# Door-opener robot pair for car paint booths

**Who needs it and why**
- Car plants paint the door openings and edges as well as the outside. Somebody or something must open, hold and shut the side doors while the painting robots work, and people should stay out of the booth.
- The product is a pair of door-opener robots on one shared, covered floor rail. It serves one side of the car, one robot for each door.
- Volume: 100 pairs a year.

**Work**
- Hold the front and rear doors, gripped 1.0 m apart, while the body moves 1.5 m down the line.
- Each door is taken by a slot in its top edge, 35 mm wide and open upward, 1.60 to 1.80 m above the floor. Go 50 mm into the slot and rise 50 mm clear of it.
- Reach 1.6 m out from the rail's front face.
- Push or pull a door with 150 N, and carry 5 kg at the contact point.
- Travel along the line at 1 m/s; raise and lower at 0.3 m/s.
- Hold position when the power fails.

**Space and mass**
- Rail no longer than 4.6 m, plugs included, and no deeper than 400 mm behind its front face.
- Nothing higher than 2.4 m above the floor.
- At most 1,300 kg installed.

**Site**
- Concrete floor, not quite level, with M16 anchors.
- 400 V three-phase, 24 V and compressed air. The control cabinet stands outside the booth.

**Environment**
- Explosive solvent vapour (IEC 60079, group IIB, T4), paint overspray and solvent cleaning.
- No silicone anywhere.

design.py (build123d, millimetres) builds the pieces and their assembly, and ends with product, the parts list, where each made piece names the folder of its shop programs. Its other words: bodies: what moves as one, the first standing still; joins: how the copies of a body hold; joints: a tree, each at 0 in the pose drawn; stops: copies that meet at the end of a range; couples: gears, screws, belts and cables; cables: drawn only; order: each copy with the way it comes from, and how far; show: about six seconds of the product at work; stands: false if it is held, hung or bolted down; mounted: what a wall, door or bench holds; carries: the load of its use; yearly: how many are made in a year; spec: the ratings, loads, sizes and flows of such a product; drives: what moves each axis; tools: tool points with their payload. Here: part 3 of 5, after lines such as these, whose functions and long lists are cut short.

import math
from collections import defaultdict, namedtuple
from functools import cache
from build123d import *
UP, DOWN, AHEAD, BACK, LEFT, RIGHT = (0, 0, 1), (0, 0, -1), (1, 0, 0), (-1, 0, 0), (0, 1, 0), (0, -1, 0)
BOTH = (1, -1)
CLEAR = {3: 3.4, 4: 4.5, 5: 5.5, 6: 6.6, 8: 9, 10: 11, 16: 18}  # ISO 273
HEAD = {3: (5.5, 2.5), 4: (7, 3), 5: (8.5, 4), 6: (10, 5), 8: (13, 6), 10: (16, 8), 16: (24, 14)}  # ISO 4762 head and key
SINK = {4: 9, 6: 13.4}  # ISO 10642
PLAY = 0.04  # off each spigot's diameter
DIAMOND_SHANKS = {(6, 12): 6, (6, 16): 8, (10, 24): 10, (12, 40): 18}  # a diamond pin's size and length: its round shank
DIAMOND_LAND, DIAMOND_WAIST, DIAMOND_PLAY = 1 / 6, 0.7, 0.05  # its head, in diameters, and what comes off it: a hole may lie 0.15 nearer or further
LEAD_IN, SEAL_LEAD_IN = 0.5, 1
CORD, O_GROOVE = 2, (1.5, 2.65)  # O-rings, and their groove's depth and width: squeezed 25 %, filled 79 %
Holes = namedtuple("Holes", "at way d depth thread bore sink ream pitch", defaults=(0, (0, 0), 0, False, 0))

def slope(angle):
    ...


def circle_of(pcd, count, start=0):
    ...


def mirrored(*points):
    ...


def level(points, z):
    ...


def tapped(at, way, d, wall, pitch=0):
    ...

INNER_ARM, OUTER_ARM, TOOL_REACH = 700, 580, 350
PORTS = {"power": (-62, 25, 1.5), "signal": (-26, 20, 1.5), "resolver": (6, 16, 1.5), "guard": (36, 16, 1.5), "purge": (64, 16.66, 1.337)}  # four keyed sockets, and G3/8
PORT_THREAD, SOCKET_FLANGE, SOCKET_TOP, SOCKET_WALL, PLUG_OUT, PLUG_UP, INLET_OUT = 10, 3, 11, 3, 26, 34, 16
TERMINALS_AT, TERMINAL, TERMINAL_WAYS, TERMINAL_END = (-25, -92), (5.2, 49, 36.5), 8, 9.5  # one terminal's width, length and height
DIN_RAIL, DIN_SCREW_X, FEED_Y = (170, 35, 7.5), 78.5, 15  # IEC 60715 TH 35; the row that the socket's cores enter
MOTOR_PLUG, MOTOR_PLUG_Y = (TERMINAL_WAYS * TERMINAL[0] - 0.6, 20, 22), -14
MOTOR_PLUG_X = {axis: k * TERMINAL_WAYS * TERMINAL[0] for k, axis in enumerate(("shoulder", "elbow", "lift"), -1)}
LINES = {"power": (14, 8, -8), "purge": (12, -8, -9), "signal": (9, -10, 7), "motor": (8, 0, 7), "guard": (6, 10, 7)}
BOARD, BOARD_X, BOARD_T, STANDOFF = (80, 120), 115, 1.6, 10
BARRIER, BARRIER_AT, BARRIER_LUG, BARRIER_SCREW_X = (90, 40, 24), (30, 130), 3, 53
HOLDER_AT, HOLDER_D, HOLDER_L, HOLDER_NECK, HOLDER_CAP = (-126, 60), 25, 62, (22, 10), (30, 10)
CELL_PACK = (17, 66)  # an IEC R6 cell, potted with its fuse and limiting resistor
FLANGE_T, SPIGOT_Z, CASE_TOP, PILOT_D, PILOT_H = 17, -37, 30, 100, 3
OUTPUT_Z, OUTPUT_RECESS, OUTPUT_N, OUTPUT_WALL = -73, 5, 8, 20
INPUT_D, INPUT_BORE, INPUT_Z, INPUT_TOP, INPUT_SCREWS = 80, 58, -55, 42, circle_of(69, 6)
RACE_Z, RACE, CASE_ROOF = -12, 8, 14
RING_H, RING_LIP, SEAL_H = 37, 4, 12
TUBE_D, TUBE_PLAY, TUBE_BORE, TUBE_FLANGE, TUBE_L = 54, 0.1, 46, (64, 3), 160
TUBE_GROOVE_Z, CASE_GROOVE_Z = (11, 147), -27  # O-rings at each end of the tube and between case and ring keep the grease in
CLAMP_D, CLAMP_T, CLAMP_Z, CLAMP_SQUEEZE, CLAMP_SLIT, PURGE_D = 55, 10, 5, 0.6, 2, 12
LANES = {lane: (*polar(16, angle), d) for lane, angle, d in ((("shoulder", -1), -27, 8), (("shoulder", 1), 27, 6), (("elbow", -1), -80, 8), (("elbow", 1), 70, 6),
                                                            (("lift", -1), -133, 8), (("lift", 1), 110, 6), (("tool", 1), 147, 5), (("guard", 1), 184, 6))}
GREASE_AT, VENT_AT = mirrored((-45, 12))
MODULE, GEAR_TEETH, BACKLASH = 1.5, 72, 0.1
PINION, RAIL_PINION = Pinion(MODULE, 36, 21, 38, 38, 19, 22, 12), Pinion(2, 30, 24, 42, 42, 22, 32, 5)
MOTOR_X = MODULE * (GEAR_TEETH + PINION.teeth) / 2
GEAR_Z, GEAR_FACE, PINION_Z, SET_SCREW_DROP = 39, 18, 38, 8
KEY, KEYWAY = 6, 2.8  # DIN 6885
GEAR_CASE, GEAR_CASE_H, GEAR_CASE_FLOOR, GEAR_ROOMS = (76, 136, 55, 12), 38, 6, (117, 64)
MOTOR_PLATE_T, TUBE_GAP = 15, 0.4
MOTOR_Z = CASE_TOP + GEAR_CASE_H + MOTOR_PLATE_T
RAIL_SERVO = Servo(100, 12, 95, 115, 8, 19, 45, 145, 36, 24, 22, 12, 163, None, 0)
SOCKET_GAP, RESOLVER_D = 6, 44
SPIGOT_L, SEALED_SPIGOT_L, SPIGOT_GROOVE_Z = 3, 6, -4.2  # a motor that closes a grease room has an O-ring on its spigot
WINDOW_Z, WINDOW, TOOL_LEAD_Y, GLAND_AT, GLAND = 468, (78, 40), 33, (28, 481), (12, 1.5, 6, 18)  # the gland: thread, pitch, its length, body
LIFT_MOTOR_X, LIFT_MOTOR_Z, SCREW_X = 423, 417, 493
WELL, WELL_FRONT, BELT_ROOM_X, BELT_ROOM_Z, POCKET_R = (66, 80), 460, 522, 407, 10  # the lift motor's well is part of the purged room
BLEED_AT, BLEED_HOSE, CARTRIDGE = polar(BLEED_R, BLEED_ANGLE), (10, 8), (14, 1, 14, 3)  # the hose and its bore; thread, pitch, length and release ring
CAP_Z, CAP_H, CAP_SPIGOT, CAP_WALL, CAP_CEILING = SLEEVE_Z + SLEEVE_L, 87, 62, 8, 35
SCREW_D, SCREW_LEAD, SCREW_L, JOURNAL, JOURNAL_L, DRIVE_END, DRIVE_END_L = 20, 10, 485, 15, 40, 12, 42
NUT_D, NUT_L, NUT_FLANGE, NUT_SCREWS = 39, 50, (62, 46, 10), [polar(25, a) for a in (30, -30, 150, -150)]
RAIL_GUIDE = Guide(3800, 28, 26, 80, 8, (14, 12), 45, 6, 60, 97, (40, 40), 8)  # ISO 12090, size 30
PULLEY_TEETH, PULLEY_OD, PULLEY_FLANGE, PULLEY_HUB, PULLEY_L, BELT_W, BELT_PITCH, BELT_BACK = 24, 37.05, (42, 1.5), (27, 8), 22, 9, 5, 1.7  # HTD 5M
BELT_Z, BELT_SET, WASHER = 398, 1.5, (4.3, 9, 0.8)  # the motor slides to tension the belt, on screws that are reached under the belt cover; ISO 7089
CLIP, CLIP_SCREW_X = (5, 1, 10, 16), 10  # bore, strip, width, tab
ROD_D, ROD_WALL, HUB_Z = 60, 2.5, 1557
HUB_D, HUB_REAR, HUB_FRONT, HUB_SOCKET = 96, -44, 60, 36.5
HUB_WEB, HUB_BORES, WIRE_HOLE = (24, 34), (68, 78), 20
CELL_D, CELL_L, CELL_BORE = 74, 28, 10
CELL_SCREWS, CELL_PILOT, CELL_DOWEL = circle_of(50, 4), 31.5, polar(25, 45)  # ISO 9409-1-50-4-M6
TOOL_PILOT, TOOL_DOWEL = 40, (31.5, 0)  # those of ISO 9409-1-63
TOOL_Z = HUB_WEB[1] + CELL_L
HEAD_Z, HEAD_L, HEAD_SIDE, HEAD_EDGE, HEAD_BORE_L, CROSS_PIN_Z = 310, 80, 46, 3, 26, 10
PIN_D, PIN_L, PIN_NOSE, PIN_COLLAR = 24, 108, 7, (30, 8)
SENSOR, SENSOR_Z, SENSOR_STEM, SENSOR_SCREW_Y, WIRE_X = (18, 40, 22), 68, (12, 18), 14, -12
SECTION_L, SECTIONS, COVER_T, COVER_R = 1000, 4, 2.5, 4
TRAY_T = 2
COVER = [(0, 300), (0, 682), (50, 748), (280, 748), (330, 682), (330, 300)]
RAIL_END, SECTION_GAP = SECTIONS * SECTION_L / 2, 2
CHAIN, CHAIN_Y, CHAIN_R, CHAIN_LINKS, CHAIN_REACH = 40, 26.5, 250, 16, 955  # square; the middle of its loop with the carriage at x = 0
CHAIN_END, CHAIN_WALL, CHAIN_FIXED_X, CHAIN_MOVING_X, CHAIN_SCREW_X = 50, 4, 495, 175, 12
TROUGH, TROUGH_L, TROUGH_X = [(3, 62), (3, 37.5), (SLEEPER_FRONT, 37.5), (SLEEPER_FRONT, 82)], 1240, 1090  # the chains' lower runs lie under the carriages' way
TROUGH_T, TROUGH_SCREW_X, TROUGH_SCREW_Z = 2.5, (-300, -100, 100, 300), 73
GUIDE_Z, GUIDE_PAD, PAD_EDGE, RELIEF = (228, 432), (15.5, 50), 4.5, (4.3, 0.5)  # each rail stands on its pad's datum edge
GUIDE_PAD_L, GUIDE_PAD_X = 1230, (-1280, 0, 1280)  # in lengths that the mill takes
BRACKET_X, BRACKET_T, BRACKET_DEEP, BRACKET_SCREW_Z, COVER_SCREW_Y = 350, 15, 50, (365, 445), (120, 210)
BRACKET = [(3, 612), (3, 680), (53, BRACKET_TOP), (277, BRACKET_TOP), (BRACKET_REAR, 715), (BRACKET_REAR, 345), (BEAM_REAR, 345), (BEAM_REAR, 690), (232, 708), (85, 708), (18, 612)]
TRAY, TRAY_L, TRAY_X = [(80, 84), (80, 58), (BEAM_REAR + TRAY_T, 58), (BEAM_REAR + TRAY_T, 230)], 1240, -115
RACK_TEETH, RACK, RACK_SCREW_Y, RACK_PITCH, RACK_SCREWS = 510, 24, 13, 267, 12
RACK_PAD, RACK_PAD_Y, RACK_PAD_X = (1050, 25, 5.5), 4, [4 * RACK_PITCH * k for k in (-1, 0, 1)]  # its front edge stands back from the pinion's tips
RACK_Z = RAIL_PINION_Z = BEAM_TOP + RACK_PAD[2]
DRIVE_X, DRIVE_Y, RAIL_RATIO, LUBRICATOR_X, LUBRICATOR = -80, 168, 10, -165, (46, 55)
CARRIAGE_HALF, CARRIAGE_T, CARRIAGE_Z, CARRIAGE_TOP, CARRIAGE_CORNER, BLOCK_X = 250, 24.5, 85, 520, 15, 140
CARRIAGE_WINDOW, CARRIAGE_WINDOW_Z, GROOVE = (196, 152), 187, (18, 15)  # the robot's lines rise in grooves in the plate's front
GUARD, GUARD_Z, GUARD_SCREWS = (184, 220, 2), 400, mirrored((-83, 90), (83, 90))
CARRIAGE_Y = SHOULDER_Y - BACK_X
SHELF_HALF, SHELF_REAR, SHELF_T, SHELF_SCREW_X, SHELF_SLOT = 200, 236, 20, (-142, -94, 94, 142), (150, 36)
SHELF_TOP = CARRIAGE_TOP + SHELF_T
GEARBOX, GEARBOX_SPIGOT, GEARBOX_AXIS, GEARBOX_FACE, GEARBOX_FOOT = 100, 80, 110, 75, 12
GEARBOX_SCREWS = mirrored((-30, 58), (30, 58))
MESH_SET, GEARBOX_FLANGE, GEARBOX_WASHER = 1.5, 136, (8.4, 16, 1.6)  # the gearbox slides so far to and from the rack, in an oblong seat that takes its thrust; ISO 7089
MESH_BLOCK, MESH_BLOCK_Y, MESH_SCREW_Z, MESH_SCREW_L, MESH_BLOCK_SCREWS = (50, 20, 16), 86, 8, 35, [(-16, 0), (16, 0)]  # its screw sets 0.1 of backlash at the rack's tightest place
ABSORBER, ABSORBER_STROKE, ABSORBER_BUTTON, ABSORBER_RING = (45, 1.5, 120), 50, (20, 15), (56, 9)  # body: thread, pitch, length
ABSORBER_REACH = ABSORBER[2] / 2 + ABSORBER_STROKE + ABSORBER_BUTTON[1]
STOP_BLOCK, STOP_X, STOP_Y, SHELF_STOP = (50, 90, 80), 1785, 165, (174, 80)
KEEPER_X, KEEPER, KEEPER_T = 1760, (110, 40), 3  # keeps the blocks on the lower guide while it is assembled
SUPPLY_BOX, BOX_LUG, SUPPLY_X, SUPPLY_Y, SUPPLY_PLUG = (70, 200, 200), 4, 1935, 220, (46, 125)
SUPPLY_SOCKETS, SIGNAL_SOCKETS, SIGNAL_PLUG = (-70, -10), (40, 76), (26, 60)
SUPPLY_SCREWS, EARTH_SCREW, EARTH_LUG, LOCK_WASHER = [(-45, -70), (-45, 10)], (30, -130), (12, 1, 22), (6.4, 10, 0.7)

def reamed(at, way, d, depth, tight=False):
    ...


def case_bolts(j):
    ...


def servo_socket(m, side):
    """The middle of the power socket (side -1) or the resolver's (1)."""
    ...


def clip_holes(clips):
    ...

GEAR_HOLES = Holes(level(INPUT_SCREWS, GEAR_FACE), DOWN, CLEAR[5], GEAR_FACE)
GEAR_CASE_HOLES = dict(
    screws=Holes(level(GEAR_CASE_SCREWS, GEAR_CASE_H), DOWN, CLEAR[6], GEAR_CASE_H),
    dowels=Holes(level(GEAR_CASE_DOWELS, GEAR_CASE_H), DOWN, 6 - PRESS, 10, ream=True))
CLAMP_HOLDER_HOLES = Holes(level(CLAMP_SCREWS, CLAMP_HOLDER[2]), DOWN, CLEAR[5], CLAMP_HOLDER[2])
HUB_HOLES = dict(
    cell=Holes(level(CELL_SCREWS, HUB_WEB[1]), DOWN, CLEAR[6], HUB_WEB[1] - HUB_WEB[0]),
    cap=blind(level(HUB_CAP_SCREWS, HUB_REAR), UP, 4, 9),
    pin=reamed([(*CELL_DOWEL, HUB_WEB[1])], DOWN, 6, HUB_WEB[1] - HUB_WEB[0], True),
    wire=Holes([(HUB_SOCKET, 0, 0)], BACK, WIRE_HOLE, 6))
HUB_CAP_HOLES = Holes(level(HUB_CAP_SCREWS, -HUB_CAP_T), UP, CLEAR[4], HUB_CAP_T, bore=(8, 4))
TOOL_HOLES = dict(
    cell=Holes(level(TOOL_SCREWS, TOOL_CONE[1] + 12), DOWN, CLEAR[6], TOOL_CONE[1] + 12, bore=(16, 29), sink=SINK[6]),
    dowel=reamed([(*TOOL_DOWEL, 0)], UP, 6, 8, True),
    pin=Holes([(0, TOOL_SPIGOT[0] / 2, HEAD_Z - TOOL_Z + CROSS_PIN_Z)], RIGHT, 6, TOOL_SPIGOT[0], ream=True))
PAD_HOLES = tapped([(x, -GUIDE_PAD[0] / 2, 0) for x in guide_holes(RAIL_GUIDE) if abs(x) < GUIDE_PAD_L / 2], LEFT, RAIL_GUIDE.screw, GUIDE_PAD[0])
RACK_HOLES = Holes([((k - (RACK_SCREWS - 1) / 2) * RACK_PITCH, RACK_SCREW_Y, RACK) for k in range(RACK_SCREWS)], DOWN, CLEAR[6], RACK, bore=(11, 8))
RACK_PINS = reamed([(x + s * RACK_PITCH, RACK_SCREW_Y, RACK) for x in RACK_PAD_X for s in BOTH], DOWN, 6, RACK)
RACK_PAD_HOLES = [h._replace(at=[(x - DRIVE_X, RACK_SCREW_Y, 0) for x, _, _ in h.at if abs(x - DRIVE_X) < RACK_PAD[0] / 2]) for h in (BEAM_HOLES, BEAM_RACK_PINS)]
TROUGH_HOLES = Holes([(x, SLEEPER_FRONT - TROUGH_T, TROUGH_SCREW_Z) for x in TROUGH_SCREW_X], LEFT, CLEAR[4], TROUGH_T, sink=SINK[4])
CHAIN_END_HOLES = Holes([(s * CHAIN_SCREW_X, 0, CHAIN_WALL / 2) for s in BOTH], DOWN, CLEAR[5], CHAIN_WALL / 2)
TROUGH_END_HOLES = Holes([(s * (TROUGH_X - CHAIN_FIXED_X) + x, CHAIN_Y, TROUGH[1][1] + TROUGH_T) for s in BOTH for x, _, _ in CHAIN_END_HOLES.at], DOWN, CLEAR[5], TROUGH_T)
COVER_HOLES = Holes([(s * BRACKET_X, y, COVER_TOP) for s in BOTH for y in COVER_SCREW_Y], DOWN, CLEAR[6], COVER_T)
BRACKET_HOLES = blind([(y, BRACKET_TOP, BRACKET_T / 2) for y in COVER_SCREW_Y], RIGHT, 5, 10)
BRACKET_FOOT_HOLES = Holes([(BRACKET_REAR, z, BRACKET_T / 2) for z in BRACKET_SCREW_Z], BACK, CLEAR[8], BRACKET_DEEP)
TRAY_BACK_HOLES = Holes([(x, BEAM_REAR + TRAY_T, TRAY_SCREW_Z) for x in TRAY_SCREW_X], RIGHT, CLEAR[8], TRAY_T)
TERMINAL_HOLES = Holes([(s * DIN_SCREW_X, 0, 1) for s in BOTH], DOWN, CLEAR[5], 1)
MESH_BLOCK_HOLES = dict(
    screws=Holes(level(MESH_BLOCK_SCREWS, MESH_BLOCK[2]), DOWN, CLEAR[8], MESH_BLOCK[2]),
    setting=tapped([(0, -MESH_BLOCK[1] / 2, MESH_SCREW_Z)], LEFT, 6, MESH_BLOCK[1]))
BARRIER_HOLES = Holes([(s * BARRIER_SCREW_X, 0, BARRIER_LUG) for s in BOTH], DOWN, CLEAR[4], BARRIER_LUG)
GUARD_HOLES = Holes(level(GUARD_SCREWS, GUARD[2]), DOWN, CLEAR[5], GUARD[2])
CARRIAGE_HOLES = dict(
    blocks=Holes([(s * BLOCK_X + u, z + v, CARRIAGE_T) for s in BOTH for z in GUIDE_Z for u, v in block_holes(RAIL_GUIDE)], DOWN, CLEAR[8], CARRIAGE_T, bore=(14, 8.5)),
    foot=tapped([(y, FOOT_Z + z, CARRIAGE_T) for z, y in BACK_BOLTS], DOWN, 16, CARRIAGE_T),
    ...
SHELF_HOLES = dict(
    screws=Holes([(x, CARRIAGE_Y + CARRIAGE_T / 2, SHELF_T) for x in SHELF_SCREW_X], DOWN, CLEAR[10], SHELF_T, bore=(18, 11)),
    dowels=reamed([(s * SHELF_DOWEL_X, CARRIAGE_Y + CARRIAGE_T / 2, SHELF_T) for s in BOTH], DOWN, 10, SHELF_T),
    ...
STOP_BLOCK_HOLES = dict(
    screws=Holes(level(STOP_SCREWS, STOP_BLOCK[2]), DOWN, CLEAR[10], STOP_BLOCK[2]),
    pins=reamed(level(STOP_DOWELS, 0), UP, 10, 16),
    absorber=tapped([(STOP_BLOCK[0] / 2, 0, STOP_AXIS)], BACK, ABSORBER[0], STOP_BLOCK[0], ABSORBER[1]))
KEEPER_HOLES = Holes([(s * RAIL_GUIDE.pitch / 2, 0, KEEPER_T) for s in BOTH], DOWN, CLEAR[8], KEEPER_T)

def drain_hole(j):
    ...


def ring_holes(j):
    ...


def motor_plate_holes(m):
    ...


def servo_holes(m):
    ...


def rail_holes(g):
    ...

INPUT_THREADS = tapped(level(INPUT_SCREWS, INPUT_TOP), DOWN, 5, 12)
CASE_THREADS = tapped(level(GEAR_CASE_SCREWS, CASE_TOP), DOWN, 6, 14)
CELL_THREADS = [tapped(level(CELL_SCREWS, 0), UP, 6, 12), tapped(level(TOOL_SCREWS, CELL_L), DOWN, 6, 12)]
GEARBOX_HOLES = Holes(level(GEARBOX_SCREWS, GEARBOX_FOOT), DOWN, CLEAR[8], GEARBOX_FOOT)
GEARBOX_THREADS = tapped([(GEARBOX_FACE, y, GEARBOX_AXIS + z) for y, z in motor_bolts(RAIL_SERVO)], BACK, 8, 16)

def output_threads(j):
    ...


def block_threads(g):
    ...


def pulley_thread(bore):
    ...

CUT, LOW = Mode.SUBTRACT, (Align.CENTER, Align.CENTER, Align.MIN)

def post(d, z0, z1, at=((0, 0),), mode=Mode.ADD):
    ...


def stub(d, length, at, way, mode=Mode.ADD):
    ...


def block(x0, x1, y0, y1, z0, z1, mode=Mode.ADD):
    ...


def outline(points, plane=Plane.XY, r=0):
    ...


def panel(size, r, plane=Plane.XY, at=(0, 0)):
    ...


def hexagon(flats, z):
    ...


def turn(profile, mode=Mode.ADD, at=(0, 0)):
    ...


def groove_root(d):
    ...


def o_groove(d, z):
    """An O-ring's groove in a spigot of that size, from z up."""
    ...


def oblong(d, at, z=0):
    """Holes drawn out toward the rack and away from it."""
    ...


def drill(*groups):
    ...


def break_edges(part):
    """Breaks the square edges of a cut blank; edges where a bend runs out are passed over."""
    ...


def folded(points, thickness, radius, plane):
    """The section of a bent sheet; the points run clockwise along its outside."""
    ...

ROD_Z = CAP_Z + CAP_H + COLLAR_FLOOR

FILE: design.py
def make_guide_pad():
    thick, wide = GUIDE_PAD
    with BuildPart() as pad:
        Box(GUIDE_PAD_L, thick, wide)
        block(-GUIDE_PAD_L / 2, GUIDE_PAD_L / 2, -thick / 2 - PAD_EDGE, 0, -wide / 2, -RAIL_GUIDE.width / 2)
        block(-GUIDE_PAD_L, GUIDE_PAD_L, -thick, RELIEF[1] - thick / 2, -RAIL_GUIDE.width / 2, RELIEF[0] - RAIL_GUIDE.width / 2, CUT)
        drill(PAD_HOLES)
    return pad.part


RACK_BACK = RACK - RAIL_PINION.module


def make_rack_pad():
    length, wide, thick = RACK_PAD
    with BuildPart() as pad:
        block(-length / 2, length / 2, RACK_PAD_Y, RACK_PAD_Y + wide, -thick, 0)
        block(-length / 2, length / 2, RACK_BACK, RACK_PAD_Y + wide, 0, PAD_EDGE)
        block(-length, length, RACK_BACK - RELIEF[0], RACK_BACK, -RELIEF[1], thick, CUT)
        drill(*RACK_PAD_HOLES)
    return pad.part


def make_cover_bracket():
    with BuildPart() as bracket:
        extrude(outline(BRACKET, r=4), BRACKET_T)
        drill(BRACKET_HOLES, BRACKET_FOOT_HOLES)
    return bracket.part


def make_rail_cover():
    with BuildPart() as cover:
        extrude(folded(COVER, COVER_T, COVER_R, Plane.YZ), (SECTION_L - SECTION_GAP) / 2, both=True)
        break_edges(cover)
        drill(COVER_HOLES)
    return cover.part


def cover_end_outline():
    return outline(COVER, r=COVER_R + COVER_T)


def make_cover_end():
    with BuildPart() as end:
        extrude(cover_end_outline(), COVER_T)
        break_edges(end)
    return end.part


def make_cable_tray():
    with BuildPart() as tray:
        extrude(folded(TRAY[::-1], TRAY_T, COVER_R, Plane.YZ), TRAY_L / 2, both=True)
        break_edges(tray)
        drill(TRAY_BACK_HOLES)
    return tray.part


def make_chain_trough():
    with BuildPart() as trough:
        extrude(folded(TROUGH[::-1], TROUGH_T, TROUGH_T, Plane.YZ), TROUGH_L / 2, both=True)
        break_edges(trough)
        drill(TROUGH_HOLES, TROUGH_END_HOLES)
    return trough.part


def carriage_outline():
    ease = CARRIAGE_HALF - SHELF_HALF
    right = [(CARRIAGE_HALF - CARRIAGE_CORNER, CARRIAGE_Z), (CARRIAGE_HALF, CARRIAGE_Z + CARRIAGE_CORNER), (CARRIAGE_HALF, CARRIAGE_TOP - ease), (SHELF_HALF, CARRIAGE_TOP)]
    return outline(right + [(-x, z) for x, z in right[::-1]])


def carriage_window():
    return panel(CARRIAGE_WINDOW, POCKET_R, at=(0, CARRIAGE_WINDOW_Z))


def make_carriage_plate():
    with BuildPart() as plate:
        extrude(carriage_outline(), CARRIAGE_T)
        extrude(carriage_window(), CARRIAGE_T, mode=CUT)
        break_edges(plate)
        for x, *_ in PORTS.values():
            block(x - GROOVE[0] / 2, x + GROOVE[0] / 2, CARRIAGE_WINDOW_Z, CARRIAGE_TOP, CARRIAGE_T - GROOVE[1], CARRIAGE_T, CUT)
        drill(*CARRIAGE_HOLES.values())
    return plate.part


def make_cable_guard():
    with BuildPart() as guard:
        extrude(panel(GUARD, 5), GUARD[2])
        drill(GUARD_HOLES)
    return guard.part


def shelf_outline():
    return panel((2 * SHELF_HALF, SHELF_REAR - CARRIAGE_Y), 5, at=(0, (SHELF_REAR + CARRIAGE_Y) / 2))


def shelf_slot():
    return panel(SHELF_SLOT, POCKET_R, at=(0, CARRIAGE_Y))


def make_drive_shelf():
    with BuildPart() as shelf:
        extrude(shelf_outline(), SHELF_T)
        extrude(shelf_slot(), SHELF_T, mode=CUT)
        extrude(oblong(GEARBOX_SPIGOT, [(DRIVE_X, DRIVE_Y)]), SHELF_T, mode=CUT)
        chamfer(shelf.edges(Select.LAST).group_by(Axis.Z)[-1], LEAD_IN)
        drill(*SHELF_HOLES.values())
    return shelf.part


def make_mesh_block():
    with BuildPart() as bar:
        Box(*MESH_BLOCK, align=LOW)
        drill(*MESH_BLOCK_HOLES.values())
    return bar.part


def make_stop_block():
    with BuildPart() as stop:
        Box(*STOP_BLOCK, align=LOW)
        drill(*STOP_BLOCK_HOLES.values())
    return stop.part


def make_guide_keeper():
    with BuildPart() as keeper:
        extrude(panel(KEEPER, 5), KEEPER_T)
        drill(KEEPER_HOLES)
    return keeper.part


# Standard parts
def socket_screw(d, length):
    head, key = HEAD[d]
    with BuildPart() as screw:
        turn([(0, -length), (d / 2, -length, min(0.6, 0.12 * d)), (d / 2, 0), (head / 2, 0), (head / 2, d, d / 10), (0, d)])
        extrude(hexagon(key, d), -0.55 * d, mode=CUT)
    return screw.part


def button_screw(d, length):  # ISO 7380
    across, key = {4: (7.6, 2.5), 5: (9.5, 3), 8: (14, 5)}[d]
    head = [(r * across, z * d) for r, z in ((0.5, 0), (0.5, 0.08), (0.45, 0.22), (0.34, 0.4), (0.21, 0.55), (0, 0.55))]
    with BuildPart() as screw:
        turn([(0, -length), (d / 2, -length, min(0.6, 0.12 * d)), (d / 2, 0), *head])
        extrude(hexagon(key, 0.55 * d), -0.33 * d, mode=CUT)
    return screw.part


def countersunk_screw(d, length):
    with BuildPart() as screw:
        turn([(0, -length), (d / 2, -length, min(0.6, 0.12 * d)), (d / 2, (d - SINK[d]) / 2), (SINK[d] / 2, 0), (0, 0)])
        extrude(hexagon(HEAD[d - 1][1], 0), -0.43 * d, mode=CUT)
    return screw.part


def set_screw(d, length):
    with BuildPart() as screw:
        turn([(0, -length), (d / 2, -length, 0.6), (d / 2, 0), (0, 0)])
        extrude(hexagon(d / 2, 0), -0.4 * length, mode=CUT)
    return screw.part


def dowel(d, length):
    with BuildPart() as pin:
        turn([(0, 0), (d / 2, 0, d / 10), (d / 2, length, d / 10), (0, length)])
    return pin.part


def diamond_pin(d, length):
    """Its head is relieved toward +x and -x, and bears on two narrow lands."""
    shank, head, land = DIAMOND_SHANKS[d, length], (d - DIAMOND_PLAY) / 2, DIAMOND_LAND * d / 2
    with BuildPart() as pin:
        turn([(0, 0), (d / 2, 0, d / 10), (d / 2, shank), (head, shank), (head, length, d / 10), (0, length)])
        for s in BOTH:
            extrude(outline([(s * DIAMOND_WAIST * d / 2, 0), (s * land, head), (s * d, head), (s * d, -head), (s * land, -head)], Plane.XY.offset(shank)), length, mode=CUT)
    return pin.part


def hex_nut(d):  # ISO 4032
    flats, high = {5: (8, 4.7), 6: (10, 5.2), 12: (18, 10.8)}[d]
    with BuildPart() as nut:
        extrude(hexagon(flats, 0), high)
        post(d, 0, high, mode=CUT)
    return nut.part


def key_slot(width, length, shaft=0, z=0):
    """A DIN 6885 key's outline, on the floor of its slot."""
    with BuildSketch(Plane(origin=(key_floor(width, shaft) if shaft else 0, 0, z + length / 2), x_dir=UP, z_dir=AHEAD)) as sketch:
        SlotOverall(length, width)
    return sketch.sketch


def key_floor(width, shaft):
    return shaft / 2 - (width + 1) / 2


def parallel_key(width, length):
    with BuildPart() as key:
        extrude(key_slot(width, length), width)
    return key.part


def standoff():
    with BuildPart() as spacer:
        extrude(hexagon(5.5, 0), STANDOFF)
        post(3, -6, 0)
        post(3, STANDOFF - 7, STANDOFF, mode=CUT)
    return spacer.part


def revolved(profile):
    with BuildPart() as part:
        turn(profile)
    return part.part


def annulus(bore, outside, z0, z1):
    return [(bore / 2, z0), (outside / 2, z0), (outside / 2, z1), (bore / 2, z1)]


def washer(bore, outside, thick):
    return revolved(annulus(bore, outside, 0, thick))


def stud_buffer(size):
    d, height, stud, length = size
    return revolved([(0, -length), (stud / 2, -length), (stud / 2, 0), (d / 2, 0), (d / 2, height, d / 10), (0, height)])


def lip_seal(j):
    shaft, rim = j.output / 2, j.seal / 2
    return revolved([(shaft + 3, 0), (rim, 0), (rim, SEAL_H), (rim - 3, SEAL_H), (rim - 3, 3), (shaft + 6, 3), (shaft + 4, SEAL_H - 1), (shaft, SEAL_H - 2), (shaft, SEAL_H - 4)])


def o_ring(d):
    with BuildPart() as ring:
        Torus((groove_root(d) + CORD) / 2, CORD / 2)
    return ring.part


# Bought units, their insides
RUN = 0.05  # between what turns and what stands in a unit


def race(j):
    r = j.output / 2
    return [(r - RACE, RACE_Z), (r, RACE_Z - RACE), (r + RACE, RACE_Z), (r, RACE_Z + RACE)]


def reducer_case(j):
    bore, shaft, spigot, pilot = j.output / 2 + RUN, INPUT_D / 2 + RUN, (j.spigot - PLAY) / 2, (PILOT_D - PLAY) / 2
    with BuildPart() as case:
        turn([(bore, SPIGOT_Z), (spigot, SPIGOT_Z, 1), (spigot, -FLANGE_T), (j.flange / 2, -FLANGE_T, 1), (j.flange / 2, 0, 1), (spigot, 0), (spigot, CASE_TOP, 1), (pilot, CASE_TOP),
              (pilot, CASE_TOP + PILOT_H, LEAD_IN), (shaft, CASE_TOP + PILOT_H), (shaft, CASE_ROOF), (bore, CASE_ROOF)])
        turn(race(j), CUT)
        o_groove(j.spigot, CASE_GROOVE_Z)
        drill(Holes(level(case_bolts(j), 0), DOWN, CLEAR[8], FLANGE_T), CASE_THREADS, reamed([(j.case_pcd / 2, 0, 0)], DOWN, 6, 10))
    return case.part


def reducer_output(j):
    shaft, rim, recess = INPUT_D / 2 + RUN, (j.output - PLAY) / 2, TUBE_FLANGE[0] / 2 + 0.2
    with BuildPart() as output:
        turn([(recess, OUTPUT_Z), (rim, OUTPUT_Z, 1), (rim, CASE_ROOF - RUN), (shaft, CASE_ROOF - RUN), (shaft, INPUT_Z), (TUBE_D / 2, INPUT_Z), (TUBE_D / 2, OUTPUT_Z + TUBE_FLANGE[1], 1), (recess, OUTPUT_Z + TUBE_FLANGE[1])])
        turn(race(j), CUT)
        drill(output_threads(j), reamed([(j.output_pcd / 2, 0, OUTPUT_Z)], UP, 10, 12))
    return output.part


def reducer_input():
    with BuildPart() as shaft:
        turn([(INPUT_BORE / 2, INPUT_Z + RUN), (INPUT_D / 2, INPUT_Z + RUN), (INPUT_D / 2, GEAR_Z - 1), ((INPUT_D - PLAY) / 2, GEAR_Z - 1), ((INPUT_D - PLAY) / 2, INPUT_TOP, LEAD_IN), (INPUT_BORE / 2, INPUT_TOP)])
        drill(INPUT_THREADS)
    return shaft.part


def rotor_profile(m, gap=0):
    shaft, drum, end = m.shaft / 2 + gap, m.side / 4 + gap, m.stator + m.brake + m.resolver - 4
    return [(0, -m.shaft_l), (shaft, -m.shaft_l, LEAD_IN), (shaft, 18 - gap), (drum, 18 - gap), (drum, m.stator - 12 + gap), (shaft, m.stator - 12 + gap), (shaft, end + gap), (0, end + gap)]


def servo_sockets(m):
    half = m.socket / 2
    for s in BOTH:
        x, y, z = servo_socket(m, s)
        block(x - half, 0, y - half, y + half, z - half, z + half)


def servo_stator(m):
    end = -SEALED_SPIGOT_L if m.sealed else -SPIGOT_L
    with BuildPart() as stator:
        extrude(panel((m.side, m.side), 5), m.flange)
        turn([(0, end), ((m.spigot - PLAY) / 2, end, LEAD_IN), ((m.spigot - PLAY) / 2, 0), (0, 0)])
        if m.sealed:
            o_groove(m.spigot, SPIGOT_GROOVE_Z)
        post(m.side - 2, m.flange, m.stator)
        if m.socket_z < m.stator:
            servo_sockets(m)
        turn(rotor_profile(m, RUN), CUT)
        drill(servo_holes(m))
    return stator.part


def servo_rotor(m):
    with BuildPart() as rotor:
        turn(rotor_profile(m))
        if m.key:
            extrude(key_slot(*m.key, m.shaft, m.key_z), m.key[0], mode=CUT)
    return rotor.part


def servo_brake(m):
    with BuildPart() as brake:
        post(m.side - 2, m.stator, m.stator + m.brake)
        if m.socket_z > m.stator:
            servo_sockets(m)
        turn(rotor_profile(m, RUN), CUT)
    return brake.part


def servo_resolver(m):
    with BuildPart() as resolver:
        post(RESOLVER_D, m.stator + m.brake, m.stator + m.brake + m.resolver)
        turn(rotor_profile(m, RUN), CUT)
    return resolver.part


GEARBOX_KEY_Z, COUPLING_D, COUPLING_X = RAIL_PINION_Z + RAIL_PINION.key_z - SHELF_TOP, 36, 12


def gearbox_case():
    half = GEARBOX / 2
    with BuildPart() as case:
        extrude(panel((GEARBOX, GEARBOX_FLANGE), 6), GEARBOX_FOOT)
        extrude(oblong(GEARBOX_HOLES.d, GEARBOX_SCREWS), GEARBOX_FOOT, mode=CUT)
        turn([(0, -10), ((GEARBOX_SPIGOT - PLAY) / 2, -10, LEAD_IN), ((GEARBOX_SPIGOT - PLAY) / 2, 0), (half - 5, 0), (half - 5, GEARBOX_AXIS), (0, GEARBOX_AXIS)])
        block(-half, GEARBOX_FACE, -half, half, GEARBOX_AXIS - half, GEARBOX_AXIS + half)
        post(RAIL_PINION.bore + 2 * RUN, -10, GEARBOX_AXIS + 10 + RUN, mode=CUT)
        post(60 + 2 * RUN, 20 - RUN, 50 + RUN, mode=CUT)
        stub(RAIL_SERVO.spigot, 4, (GEARBOX_FACE, 0, GEARBOX_AXIS), BACK, CUT)
        stub(COUPLING_D + 2 * RUN, GEARBOX_FACE, (GEARBOX_FACE, 0, GEARBOX_AXIS), BACK, CUT)
        drill(GEARBOX_THREADS)
    return case.part


def gearbox_output():
    with BuildPart() as shaft:
        turn([(0, RAIL_PINION_Z - SHELF_TOP), (RAIL_PINION.bore / 2, RAIL_PINION_Z - SHELF_TOP, LEAD_IN), (RAIL_PINION.bore / 2, GEARBOX_AXIS + 10), (0, GEARBOX_AXIS + 10)])
        post(60, 20, 50)  # planet carrier
        extrude(key_slot(KEY, RAIL_PINION.key_l, RAIL_PINION.bore, GEARBOX_KEY_Z), KEY, mode=CUT)
    return shaft.part


def gearbox_input():
    with BuildPart() as coupling:
        stub(COUPLING_D, GEARBOX_FACE - COUPLING_X - 8, (COUPLING_X, 0, GEARBOX_AXIS), AHEAD)
        stub(RAIL_SERVO.shaft, RAIL_SERVO.shaft_l + 2, (GEARBOX_FACE, 0, GEARBOX_AXIS), BACK, CUT)
    return coupling.part


def rack():  # sold in lengths that are butted together
    m = RAIL_PINION.module
    pitch = math.pi * m
    half = lambda y: pitch / 4 + y * slope(20) - BACKLASH / 2
    teeth = [((k - (RACK_TEETH - 1) / 2) * pitch + s * half(y), y) for k in range(RACK_TEETH) for s, y in ((-1, 1.25 * m), (-1, -m), (1, -m), (1, 1.25 * m))]
    with BuildPart() as bar:
        with BuildSketch():
            add(Face(Wire.make_polygon([*teeth, (teeth[-1][0], RACK - m), (teeth[0][0], RACK - m)])))
        extrude(amount=RACK)
        drill(RACK_HOLES, RACK_PINS)
    return bar.part


def guide_section(g, play=0):
    w, waist, h = g.width / 2 + play, 0.365 * g.width + play, g.height
    right = [(w, 0), (w, 0.45 * h), (waist, 0.58 * h), (waist, 0.68 * h), (w, 0.8 * h), (w, h + play)]
    return outline(right + [(-y, z) for y, z in right[::-1]], Plane.YZ)


def guide_rail(g):
    with BuildPart() as rail:
        extrude(guide_section(g), g.length / 2, both=True)
        drill(rail_holes(g))
    return rail.part


def guide_block(g):
    with BuildPart() as runner:
        block(-g.block_l / 2, g.block_l / 2, -g.block_w / 2 + 1, g.block_w / 2 - 1, g.gap, g.total - 2)
        block(-0.36 * g.block_l, 0.36 * g.block_l, -g.block_w / 2, g.block_w / 2, g.gap, g.total)
        extrude(guide_section(g, RUN), g.block_l, both=True, mode=CUT)
        drill(block_threads(g))
    return runner.part


MOTOR_PULLEY_Z, SCREW_PULLEY_Z = (BELT_Z + s * (PULLEY_L + PULLEY_HUB[1]) / 2 for s in BOTH)
SCREW_KEY, SCREW_KEY_Z = (4, 16), 3
CLIP_AXIS = CLIP[0] / 2 + CLIP[1]


def ball_screw():
    end = -JOURNAL_L - DRIVE_END_L
    with BuildPart() as screw:
        turn([(0, end), (DRIVE_END / 2, end, LEAD_IN), (DRIVE_END / 2, -JOURNAL_L), (JOURNAL / 2, -JOURNAL_L, LEAD_IN), (JOURNAL / 2, 0), (SCREW_D / 2, 0), (SCREW_D / 2, SCREW_L, 1), (0, SCREW_L)])
        extrude(key_slot(*SCREW_KEY, DRIVE_END, end + SCREW_KEY_Z), SCREW_KEY[0], mode=CUT)
    return screw.part


def ball_nut():
    d, flats, thick = NUT_FLANGE
    with BuildPart() as nut:
        post(d, -thick, 0)
        block(-d, d, -flats / 2, flats / 2, -thick, 0, Mode.INTERSECT)
        post(NUT_D, -NUT_L, -thick)
        post(SCREW_D + 0.4, -NUT_L, 0, mode=CUT)
        post(CLEAR[5], -thick, 0, NUT_SCREWS, CUT)
    return nut.part


def lock_nut():
    with BuildPart() as nut:
        extrude(hexagon(22, -2), -8)
        post(21, -2, 0)
        post(JOURNAL, -10, 0, mode=CUT)
    return nut.part


def pulley(bore, key, flanged=True):
    (hub, hub_l), (rim, rim_t) = PULLEY_HUB, PULLEY_FLANGE
    with BuildPart() as wheel:
        post(PULLEY_OD, hub_l, PULLEY_L)
        post(3.1, hub_l, PULLEY_L, circle_of(PULLEY_OD - 1.2, PULLEY_TEETH), CUT)
        post(hub, 0, hub_l)
        for z in (hub_l, PULLEY_L - rim_t) * flanged:
            post(rim, z, z + rim_t)
        post(bore, 0, PULLEY_L, mode=CUT)
        block(0, key_floor(key, bore) + key + 0.3, -key / 2, key / 2, 0, PULLEY_L, CUT)
        drill(pulley_thread(bore))
    return wheel.part


def belt():
    span, r = SCREW_X - LIFT_MOTOR_X, PULLEY_OD / 2 - 0.4
    runs = mirrored(*[(k * BELT_PITCH - span / 2, r) for k in range(1, span // BELT_PITCH)])
    wraps = [(s * (span / 2 + x), y) for s in BOTH for x, y in circle_of(2 * r, PULLEY_TEETH, -90)[:PULLEY_TEETH // 2 + 1]]
    with BuildPart() as band:
        with BuildSketch():
            SlotCenterToCenter(span, PULLEY_OD + 2 * BELT_BACK)
            SlotCenterToCenter(span, PULLEY_OD, mode=CUT)
            with Locations(*runs, *wraps):
                Circle(1.4)
        extrude(amount=BELT_W / 2, both=True)
    return band.part


def lead_clip():
    bore, strip, width, tab = CLIP
    with BuildPart() as clip:
        block(-strip, tab, -width / 2, width / 2, 0, strip)
        stub(bore + 2 * strip - 0.2, width, (0, -width / 2, CLIP_AXIS), LEFT)
        stub(bore - 0.2, width, (0, -width / 2, CLIP_AXIS), LEFT, CUT)
        post(CLEAR[4], 0, strip, [(CLIP_SCREW_X, 0)], CUT)
    return clip.part


def force_cell():
    pilot, bore = (CELL_PILOT - PLAY) / 2, CELL_BORE / 2
    with BuildPart() as cell:
        turn([(bore, -3), (pilot, -3, LEAD_IN), (pilot, 0), (CELL_D / 2, 0, 1), (CELL_D / 2, CELL_L, 1), (TOOL_PILOT / 2, CELL_L, LEAD_IN), (TOOL_PILOT / 2, CELL_L - 4), (bore, CELL_L - 4)])
        drill(*CELL_THREADS, reamed([(*CELL_DOWEL, 0)], UP, 6, 7), reamed([(*TOOL_DOWEL, CELL_L)], DOWN, 6, 7))
    return cell.part


SENSOR_HOLES = Holes([(SENSOR[0], s * SENSOR_SCREW_Y, 0) for s in BOTH], BACK, CLEAR[3], SENSOR[0], bore=(6, 4))


def search_sensor():
    with BuildPart() as sensor:
        extrude(panel(SENSOR[1:], 4, Plane.YZ), SENSOR[0])
        stub(*SENSOR_STEM, (0, 0, 0), BACK)
        drill(SENSOR_HOLES)
    return sensor.part


def purge_inlet():
    d, bore = PORTS["purge"][1], LINES["purge"][0] - 3
    with BuildPart() as fitting:
        turn([(0, -PORT_THREAD), (d / 2, -PORT_THREAD, 1), (d / 2, 0), (d / 2 + 2, 0), (d / 2 + 2, INLET_OUT + d / 2 + 3, 1), (0, INLET_OUT + d / 2 + 3)])
        stub(d + 2, PLUG_UP, (0, 0, INLET_OUT), AHEAD)
        post(bore + 1, -PORT_THREAD, INLET_OUT + bore / 2 + 1, mode=CUT)
        stub(bore, PLUG_UP, (0, 0, INLET_OUT), AHEAD, CUT)
    return fitting.part


def base_socket(port):
    r = PORTS[port][1] / 2
    with BuildPart() as socket:
        turn([(0, -PORT_THREAD), (r, -PORT_THREAD, 1), (r, SOCKET_TOP, LEAD_IN), (r - SOCKET_WALL, SOCKET_TOP, LEAD_IN), (r - SOCKET_WALL, SOCKET_FLANGE), (0, SOCKET_FLANGE)])
        extrude(hexagon(2 * r + 2, 0), SOCKET_FLANGE)
        block(r - SOCKET_WALL - 1, r - SOCKET_WALL + 1, -1, 1, SOCKET_FLANGE, SOCKET_TOP - 1)  # key
    return socket.part


def base_plug(port):
    """Angled, with a coupling nut that turns on it."""
    r, neck, nose = PORTS[port][1] / 2, PORTS[port][1] - 5, SOCKET_FLANGE + 1
    with BuildPart() as plug:
        turn([(0, nose), (r - SOCKET_WALL - 0.1, nose, LEAD_IN), (r - SOCKET_WALL - 0.1, SOCKET_TOP), (r, SOCKET_TOP), (r, nose), (r + SOCKET_WALL, nose, LEAD_IN), (r + SOCKET_WALL, SOCKET_TOP + SOCKET_WALL, LEAD_IN),
              (r, SOCKET_TOP + SOCKET_WALL), (r, PLUG_OUT + r, 1), (0, PLUG_OUT + r)])
        stub(neck, PLUG_UP, (0, 0, PLUG_OUT), AHEAD)
        block(r - SOCKET_WALL - 1.1, r - SOCKET_WALL, -1.1, 1.1, nose, SOCKET_TOP, CUT)
    return plug.part


def terminal_strip():
    (length, width, height), half = DIN_RAIL, len(MOTOR_PLUG_X) * TERMINAL_WAYS * TERMINAL[0] / 2 + TERMINAL_END
    hat = [(width / 2 - 5, 1), (width / 2 - 5, height), (width / 2, height), (width / 2, height - 1), (width / 2 - 4, height - 1), (width / 2 - 4, 0)]
    with BuildPart() as strip:
        extrude(outline(hat + [(-y, z) for y, z in hat[::-1]], Plane.YZ), length / 2, both=True)
        block(-half, half, -TERMINAL[1] / 2, TERMINAL[1] / 2, height, TERMINAL[2])
        for x in MOTOR_PLUG_X.values():  # its three plugs are latched in
            extrude(panel(MOTOR_PLUG, 2, Plane.XY.offset(TERMINAL[2]), (x, MOTOR_PLUG_Y)), MOTOR_PLUG[2])
        drill(TERMINAL_HOLES)
    return strip.part


def bleed_fitting():
    (d, _, length, ring), (hose, bore) = CARTRIDGE, BLEED_HOSE
    return revolved([(bore / 2, -length), (d / 2, -length, 0.6), (d / 2, 0), (hose / 2 + 1, 0), (hose / 2 + 1, ring), (hose / 2, ring), (hose / 2, 1 - length), (bore / 2, 1 - length)])


def lead_gland():
    d, _, stud, body = GLAND
    with BuildPart() as gland:
        turn([(0, -stud), (d / 2, -stud, 0.6), (d / 2, 0), (d / 2 + 1.5, 0), (d / 2 + 1.5, body, 2), (0, body)])
        post(LANES["tool", 1][2], -stud, body, mode=CUT)
    return gland.part


VALVE_STUD, MONITOR_Z, MONITOR = 22, -12, (34, 50)


def purge_monitor():
    d, length = MONITOR
    return revolved([(4.5, CARTRIDGE[2] - length), (BLEED_HOSE[0] / 2, CARTRIDGE[2] - length), (BLEED_HOSE[0] / 2, -length), (d / 2, -length, 2), (d / 2, 0, 2), (8, 0), (8, -VALVE_STUD - MONITOR_Z), (4.5, -VALVE_STUD - MONITOR_Z)])


def safety_barrier():
    with BuildPart() as barrier:
        extrude(panel(BARRIER, 3), BARRIER[2])
        extrude(panel((2 * BARRIER_SCREW_X + 12, 14), 3), BARRIER_LUG)
        drill(BARRIER_HOLES)
    return barrier.part


HOLDER_RIM = 3
CELL_Z = HOLDER_NECK[1] - CELL_PACK[1]


def cell_holder():
    neck, top, room = HOLDER_NECK[0] / 2, HOLDER_NECK[1] - LEAD_IN, CELL_PACK[0] / 2 + 0.15
    return revolved([(0, -HOLDER_L), (HOLDER_D / 2, -HOLDER_L, 1), (HOLDER_D / 2, 0), (HOLDER_CAP[0] / 2, 0), (HOLDER_CAP[0] / 2, HOLDER_RIM), (neck, HOLDER_RIM), (neck, top), (room, top), (room, CELL_Z), (0, CELL_Z)])


def cell_cap():
    (d, high), neck, deep = HOLDER_CAP, HOLDER_NECK[0] / 2, HOLDER_NECK[1] - HOLDER_RIM
    return revolved([(neck, 0), (d / 2, 0), (d / 2, high, 1), (0, high), (0, deep), (neck, deep)])


def grease_fitting(head):
    with BuildPart() as fitting:
        turn([(0, -6), (3, -6, 0.6), (3, 3), *head])
        extrude(hexagon(8, 0), 3)
    return fitting.part


NIPPLE_HEAD, VENT_HEAD = [(2.2, 6), (3.25, 8), (2, 10), (0, 10)], [(3, 7, 1), (0, 7)]


def rack_lubricator():
    (d, high), tip = LUBRICATOR, RACK_Z + RACK + 1 - SHELF_TOP
    return revolved([(0, tip), (3.5, tip), (3.5, -12), (5, -12, 0.6), (5, 0), (9, 0), (d / 2, 10), (d / 2, high, 3), (0, high)])


def absorber_body():
    d, _, length = ABSORBER
    top, button = length / 2, ABSORBER_BUTTON[0] / 2
    return revolved([(0, -top), (d / 2, -top, 1), (d / 2, top, 1), (5, top), (5, top + ABSORBER_STROKE), (button, top + ABSORBER_STROKE), (button, ABSORBER_REACH, 1), (0, ABSORBER_REACH)])

def chain_end():
    half = CHAIN / 2
    with BuildPart() as end:
        Box(CHAIN_END, CHAIN, CHAIN, align=LOW)
        chamfer(end.edges().filter_by(Axis.X), 1)
        block(-CHAIN_END, CHAIN_END, CHAIN_WALL - half, half - CHAIN_WALL, CHAIN_WALL / 2, CHAIN, CUT)
        drill(CHAIN_END_HOLES)
    return end.part


def chain_loop():
    """The links that are in an energy chain's loop."""
    half, inner, outer = CHAIN / 2, CHAIN_R - CHAIN / 2, CHAIN_R + CHAIN / 2
    with BuildPart() as loop:
        turn([(inner, -half, 1), (outer, -half, 1), (outer, half, 1), (inner, half, 1)])
        turn(annulus(2 * inner + CHAIN_WALL, 2 * outer - CHAIN_WALL, CHAIN_WALL - half, half - CHAIN_WALL), CUT)
        split(bisect_by=Plane.YZ)
        with PolarLocations(CHAIN_R, CHAIN_LINKS, 90 / CHAIN_LINKS - 90, 180):
            Box(2 * CHAIN, CHAIN - CHAIN_WALL, CHAIN - 2 * CHAIN_WALL, mode=CUT)
            with Locations((half, 0)):
                Box(half, CHAIN_WALL, CHAIN, mode=CUT)
    return loop.part


AIR_COUPLING_IN = 16


def air_coupling():
    with BuildPart() as coupling:
        turn([(0, -AIR_COUPLING_IN), (10, -AIR_COUPLING_IN, 1), (10, 22, 1), (0, 22)])
        extrude(hexagon(24, 0), 6)
        post(9, -AIR_COUPLING_IN, 22, mode=CUT)
    return coupling.part


def purge_valve():
    with BuildPart() as valve:
        extrude(panel((54, 50), 10, Plane.XY.offset(3)), 13, taper=10)
        post(24, 0, 3)
        post(16, -VALVE_STUD, 0)
        post(9, -VALVE_STUD, 11, mode=CUT)
        block(-10, 10, -30, 5, 6, 11, CUT)
    return valve.part


def test_nipple():
    with BuildPart() as nipple:
        turn([(0, -10), (4, -10, 0.6), (4, 0), (4, 14), (7, 16), (7, 22, 2), (0, 22)])
        extrude(hexagon(14, 0), 6)
    return nipple.part


SUPPLY_LUGS = Holes(level(SUPPLY_SCREWS, BOX_LUG), DOWN, CLEAR[6], BOX_LUG)
SUPPLY_THREADS = [tapped([(SUPPLY_BOX[0] / 2, y, 26) for y in row], BACK, d, PORT_THREAD + 4, 1.5) for row, d in ((SUPPLY_SOCKETS, 32), (SIGNAL_SOCKETS, 20))]


def supply_box():
    with BuildPart() as box:
        extrude(panel(SUPPLY_BOX, 8), SUPPLY_BOX[2])
        for x, y in SUPPLY_SCREWS:
            extrude(panel((36, 22), 5, at=(x + 8, y)), BOX_LUG)
        drill(SUPPLY_LUGS, *SUPPLY_THREADS)
    return box.part


def supply_plug(size, socket):
    d, length = size
    return revolved([(0, -PORT_THREAD), (socket.d / 2, -PORT_THREAD, 1), (socket.d / 2, 0), (d / 2, 0), (d / 2, length - 25), (d / 2 - 4, length - 22), (d / 2 - 4, length, 2), (0, length)])


def earth_lug():
    d, thick, length = EARTH_LUG
    with BuildPart() as lug:
        post(d, 0, thick)
        block(-length, 0, -d / 4, d / 4, 0, thick)
        stub(d / 2 - thick / 2, length - d, (-length, 0, d / 4), AHEAD)
        post(CLEAR[6], 0, thick, mode=CUT)
    return lug.part


# Where each copy stands, what it moves with, what holds it, and when it goes in.
# Screws and the door pin go in with medium threadlocker, plugs and fittings with thread sealant; the gear case's two faces, the column foot's and the motor cap's get a liquid gasket,
# and the sleeve's straps and the cap's spigot a bead of sealant that doesn't set.
PLACES, BODIES, JOINS, JOINTS, COUPLES, STOPS, DRIVES, TOOLS, CABLES = defaultdict(list), defaultdict(list), [], [], [], [], [], [], []
WORLD = Location()


def point(frame, p=(0, 0, 0)):
    return [round(v, 3) for v in (frame * Pos(*p)).position]


def heading(frame, way):
    return [round(v, 6) for v in ((frame * Pos(*way)).position - frame.position).normalized()]


def facing(at, way, x_dir=None):
    return Plane(origin=at, z_dir=way, x_dir=x_dir).location


def place(piece, body, *frames):
    PLACES[piece] += frames
    names = [f"{piece}-{len(PLACES[piece]) - k}" for k in range(len(frames))][::-1]
    BODIES[body] += names
    return names


def join(kind, copies, other):
    JOINS.extend([copy, other, kind] for copy in copies)


def joint(name, on, moves, frame, kind="hinge", way=UP, span=None, **words):
    JOINTS.append({"name": name, "type": kind, "on": on, "moves": moves, "at": point(frame), "axis": heading(frame, way), **({"range": span} if span else {}), **words})


class Bench:
    """A group of copies that is built aside, step by step."""

    def __init__(self, name, body, frame):
        self.name, self.body, self.frame, self.steps = name, body, frame, []

    def step(self, copies, way=UP, travel=100, **words):
        self.steps.append({"put": copies, **(words or ({"from": heading(self.frame, way), "travel": travel} if self.steps else {}))})
        return copies

    def put(self, piece, *spots, way=UP, travel=100, body=None, **words):
        return self.step(place(piece, body or self.body, *[self.frame * spot for spot in spots or [WORLD]]), way, travel, **words)

    def unit(self, parts, spot=WORLD, way=UP, travel=100):
        return self.step([place(piece, body, self.frame * (own[0] if own else spot))[0] for piece, body, *own in parts], way, travel)

    def take(self, other, way=UP, travel=100, **words):
        self.steps.append({"group": other.name, "steps": other.steps})
        self.step(["@" + other.name], way, travel, **words)

    def dowel(self, piece, holes, into, sunk, spot=WORLD, body=None, toward=None):
        """A dowel pressed so deep into each hole."""
        out = -Vector(holes.way)
        join("press", self.put(piece, *[spot * facing(Vector(p) - out * sunk, out, toward) for p in holes.at], way=heading(spot, out), travel=sunk + 5, body=body), into)

    def locate(self, size, holes, *seating, pilot=None):
        """A pilot or a round dowel sets the place. A diamond pin sets the angle, its lands square to the line between the two."""
        *first, last = holes.at
        if first:
            self.dowel(f"Dowel {size}", holes._replace(at=first), *seating)
        self.dowel(f"Diamond pin {size}", holes._replace(at=[last]), *seating, toward=Vector(first[0] if first else (*pilot, last[2])) - Vector(last))

    def screw(self, piece, holes, spot=WORLD, far=False, body=None, via=()):
        """A screw in each hole, its head on the mouth or in the counterbore; far: on the hole's other end; via: its further moves, outward."""
        way = Vector(holes.way)
        out, sunk = (way, holes.depth) if far else (-way, holes.bore[1])
        travel = int(piece.rpartition("x")[2]) + holes.bore[1] + (8 if via else 2)
        path = [[round(v * move.length, 3) for v in heading(self.frame * spot, move)] for move in (out * travel, *map(Vector, via))]
        return self.put(piece, *[spot * facing(Vector(p) + way * sunk, out) for p in holes.at], way=heading(spot, out), travel=travel, body=body, **({"path": path} if via else {}))

    def screw_from_both_sides(self, piece, holes, spot, **words):
        for s in BOTH:
            self.screw(piece, holes._replace(at=[p for p in holes.at if s * p[1] > 0]), spot, via=[(0, s * 150, 0)], **words)


def servo_bench(side, axis, body, frame, turned=0):
    bench, rotor = Bench(f"{side} {axis.lower()} motor", body, frame), f"{side} {axis.lower()} rotor"
    stator, shaft, *_ = bench.unit([(f"{axis} motor stator", body), (f"{axis} motor rotor", rotor, Rot(0, 0, turned)), (f"{axis} motor brake", body), (f"{axis} motor resolver", body)])
    joint(rotor, body, rotor, frame)
    return bench, rotor, stator, shaft


def fit_pinion(bench, piece, p, spot, body):
    bench.put(f"Key {KEY}x{p.key_l}", spot * Pos(key_floor(KEY, p.bore), 0, p.key_z), way=heading(spot, AHEAD), travel=70, body=body)
    pinion, = bench.put(piece, spot, way=DOWN, travel=60, body=body)
    bench.put("Set screw M6x8", spot * facing((0, p.bore / 2 + 8, p.length - SET_SCREW_DROP), LEFT), way=heading(spot, LEFT), travel=70, body=body)
    return pinion


def rotary_joint(side, axis, j, servo, link, casting, pin, lower, limit, angle, rating):
    """Reducer, ring, spur stage and motor go into the upper link's casting; the output flange belongs to the link below."""
    name, seated, frame = f"{side} {axis.lower()}", Pos(0, 0, j.seat), link.frame * Pos(0, 0, j.seat)
    shaft, ring_at = f"{name} input", Pos(0, 0, j.seat - FLANGE_T - RING_H)
    joint(name, lower, link.body, frame, span=[-limit - angle, limit - angle])
    joint(shaft, link.body, shaft, frame)

    reducer = Bench(f"{name} reducer", link.body, frame)
    _, _, output, hollow = reducer.unit([(f"{axis} reducer case", link.body), (f"{axis} main bearing", link.body), (f"{axis} reducer output", lower, Rot(0, 0, -angle)), (f"{axis} reducer input", shaft)])
    tube, grooves = Bench(f"{name} tube", lower, frame), [Pos(0, 0, OUTPUT_Z + z + O_GROOVE[1] / 2) for z in TUBE_GROOVE_Z]
    tube.put("Guide tube", Pos(0, 0, OUTPUT_Z))
    tube.put("Tube O ring", grooves[0], travel=TUBE_L)
    reducer.take(tube, DOWN, TUBE_L + 5)
    reducer.put("Tube O ring", grooves[1], travel=20, body=lower)
    reducer.put(f"{axis} case O ring", Pos(0, 0, CASE_GROOVE_Z + O_GROOVE[1] / 2), way=DOWN, travel=60)
    link.locate("6x16", pin, casting, 8, pilot=(0, 0))
    link.take(reducer, DOWN, 160)
    ring = Bench(f"{name} ring", link.body, link.frame * ring_at)
    holder, = ring.put(f"{axis} ring")
    join("press", ring.put(f"{axis} lip seal", Pos(0, 0, RING_LIP), travel=50), holder)
    ring.screw("Set screw M6x8", drain_hole(j))
    link.take(ring, DOWN, 80)
    link.screw("Screw M8x70", ring_holes(j), ring_at)

    plate_at, motor_at = seated * Pos(0, 0, CASE_TOP + GEAR_CASE_H), seated * Pos(MOTOR_X, 0, MOTOR_Z)
    case, = link.put("Gear case", seated * Pos(0, 0, CASE_TOP), travel=300)
    gear, = link.put("Centre gear", seated * Pos(0, 0, GEAR_Z), travel=300, body=shaft)
    link.screw("Screw M5x25", GEAR_HOLES, seated * Pos(0, 0, GEAR_Z), body=shaft)
    link.locate("6x16", GEAR_CASE_HOLES["dowels"], case, 8, seated * Pos(0, 0, CASE_TOP))
    link.put(f"{axis} motor plate", plate_at, travel=260)
    link.screw("Screw M6x65", motor_plate_holes(servo)["screws"], plate_at)
    for piece, at in (("Grease nipple", GREASE_AT), ("Vent plug", VENT_AT)):
        link.put(piece, plate_at * Pos(*at, MOTOR_PLATE_T), travel=20)
    relief, relief_at = Bench(f"{name} clamp", link.body, link.frame), seated * Pos(0, 0, MOTOR_Z)
    cup, = relief.put("Clamp holder", relief_at)
    join("press", relief.put("Cable clamp", relief_at * Pos(0, 0, CLAMP_Z), way=DOWN, travel=20), cup)
    link.take(relief, UP, 260)
    link.screw("Screw M5x25", CLAMP_HOLDER_HOLES, relief_at)
    half_tooth = 180 / PINION.teeth
    motor, rotor, stator, spindle = servo_bench(side, axis, link.body, link.frame * motor_at, half_tooth)
    pinion = fit_pinion(motor, "Pinion", PINION, Pos(0, 0, PINION_Z - MOTOR_Z) * Rot(0, 0, half_tooth), rotor)
    motor.put(f"{axis} motor O ring", Pos(0, 0, SPIGOT_GROOVE_Z + O_GROOVE[1] / 2), way=DOWN, travel=60)
    link.take(motor, UP, 300)
    link.screw({8: "Screw M8x25", 6: "Screw M6x20"}[servo.screw], servo_holes(servo), motor_at)
    COUPLES.append({"follows": shaft, "drive": name, "ratio": j.ratio, "between": [hollow, output], "unit": True})
    COUPLES.append({"follows": rotor, "drive": shaft, "ratio": -GEAR_TEETH / PINION.teeth, "between": [pinion, gear]})
    DRIVES.append({"joint": name, "by": [stator, spindle], **rating, "brake": True})


def door_tool(side, body, frame):
    tool, collar_at = Bench(f"{side} tool", body, frame * Pos(OUTER_ARM, 0, 0)), Pos(0, 0, CAP_Z + CAP_H)
    collar = tool.put("Rod collar", collar_at)
    rod, = tool.put("Rod", Pos(0, 0, ROD_Z), travel=30)
    tool.frame = tool.frame * facing((0, 0, HUB_Z), AHEAD, DOWN)
    join("weld", collar + (hub := tool.put("Tool hub", way=BACK, travel=30)), rod)  # TIG, in a jig that clocks both by their dowel holes; polished over
    tool.locate("6x12", HUB_HOLES["pin"], *hub, 6, pilot=(0, 0))
    tool.put("Force cell", Pos(0, 0, HUB_WEB[1]), travel=40)
    tool.screw("Screw M6x20", HUB_HOLES["cell"], far=True)
    tool.put("Hub cap", Pos(0, 0, HUB_REAR), way=DOWN, travel=20)
    tool.screw("Screw M4x10", HUB_CAP_HOLES, Pos(0, 0, HUB_REAR))
    arm = Bench(f"{side} tool arm", body, tool.frame * Pos(0, 0, TOOL_Z))
    arm.locate("6x12", TOOL_HOLES["dowel"], *arm.put("Tool arm"), 6, pilot=(0, 0))
    tool.take(arm, UP, 20)
    tool.screw("Countersunk screw M6x25", TOOL_HOLES["cell"], Pos(0, 0, TOOL_Z))
    head, = tool.put("Tool head", Pos(0, 0, HEAD_Z), travel=30)
    join("press", tool.put("Dowel 6x40", facing((0, -20, HEAD_Z + CROSS_PIN_Z), LEFT), way=LEFT, travel=50), head)
    sensor_at = Pos(HEAD_SIDE / 2, 0, HEAD_Z + SENSOR_Z)
    tool.put("Search sensor", sensor_at, way=AHEAD, travel=45)
    tool.screw("Screw M3x20", SENSOR_HOLES, sensor_at)
    pin, = tool.put("Door pin", facing((HEAD_SIDE / 2, 0, TOOL_REACH), BACK), way=AHEAD, travel=40)
    TOOLS.append({"on": pin, "at": point(tool.frame, (HEAD_SIDE / 2 + PIN_L, 0, TOOL_REACH)), "payload_kg": 5})
    return tool


def clip_lead(bench, spot, clips, body=None):
    bench.put("Lead clip", *[spot * facing(p, LEFT, AHEAD) for p in clips], way=LEFT, travel=20, body=body)
    bench.screw("Screw M4x10", clip_holes(clips), spot * Pos(0, CLIP[1], 0), body=body)


def earth(bench, spot, body=None):
    """A ring terminal on a spot of bare metal."""
    for piece, z in (("Earth lug", 0), ("Lock washer", EARTH_LUG[1]), ("Screw M6x12", EARTH_LUG[1] + LOCK_WASHER[2])):
        bench.put(piece, spot * Pos(0, 0, z), way=heading(spot, UP), travel=20, body=body)
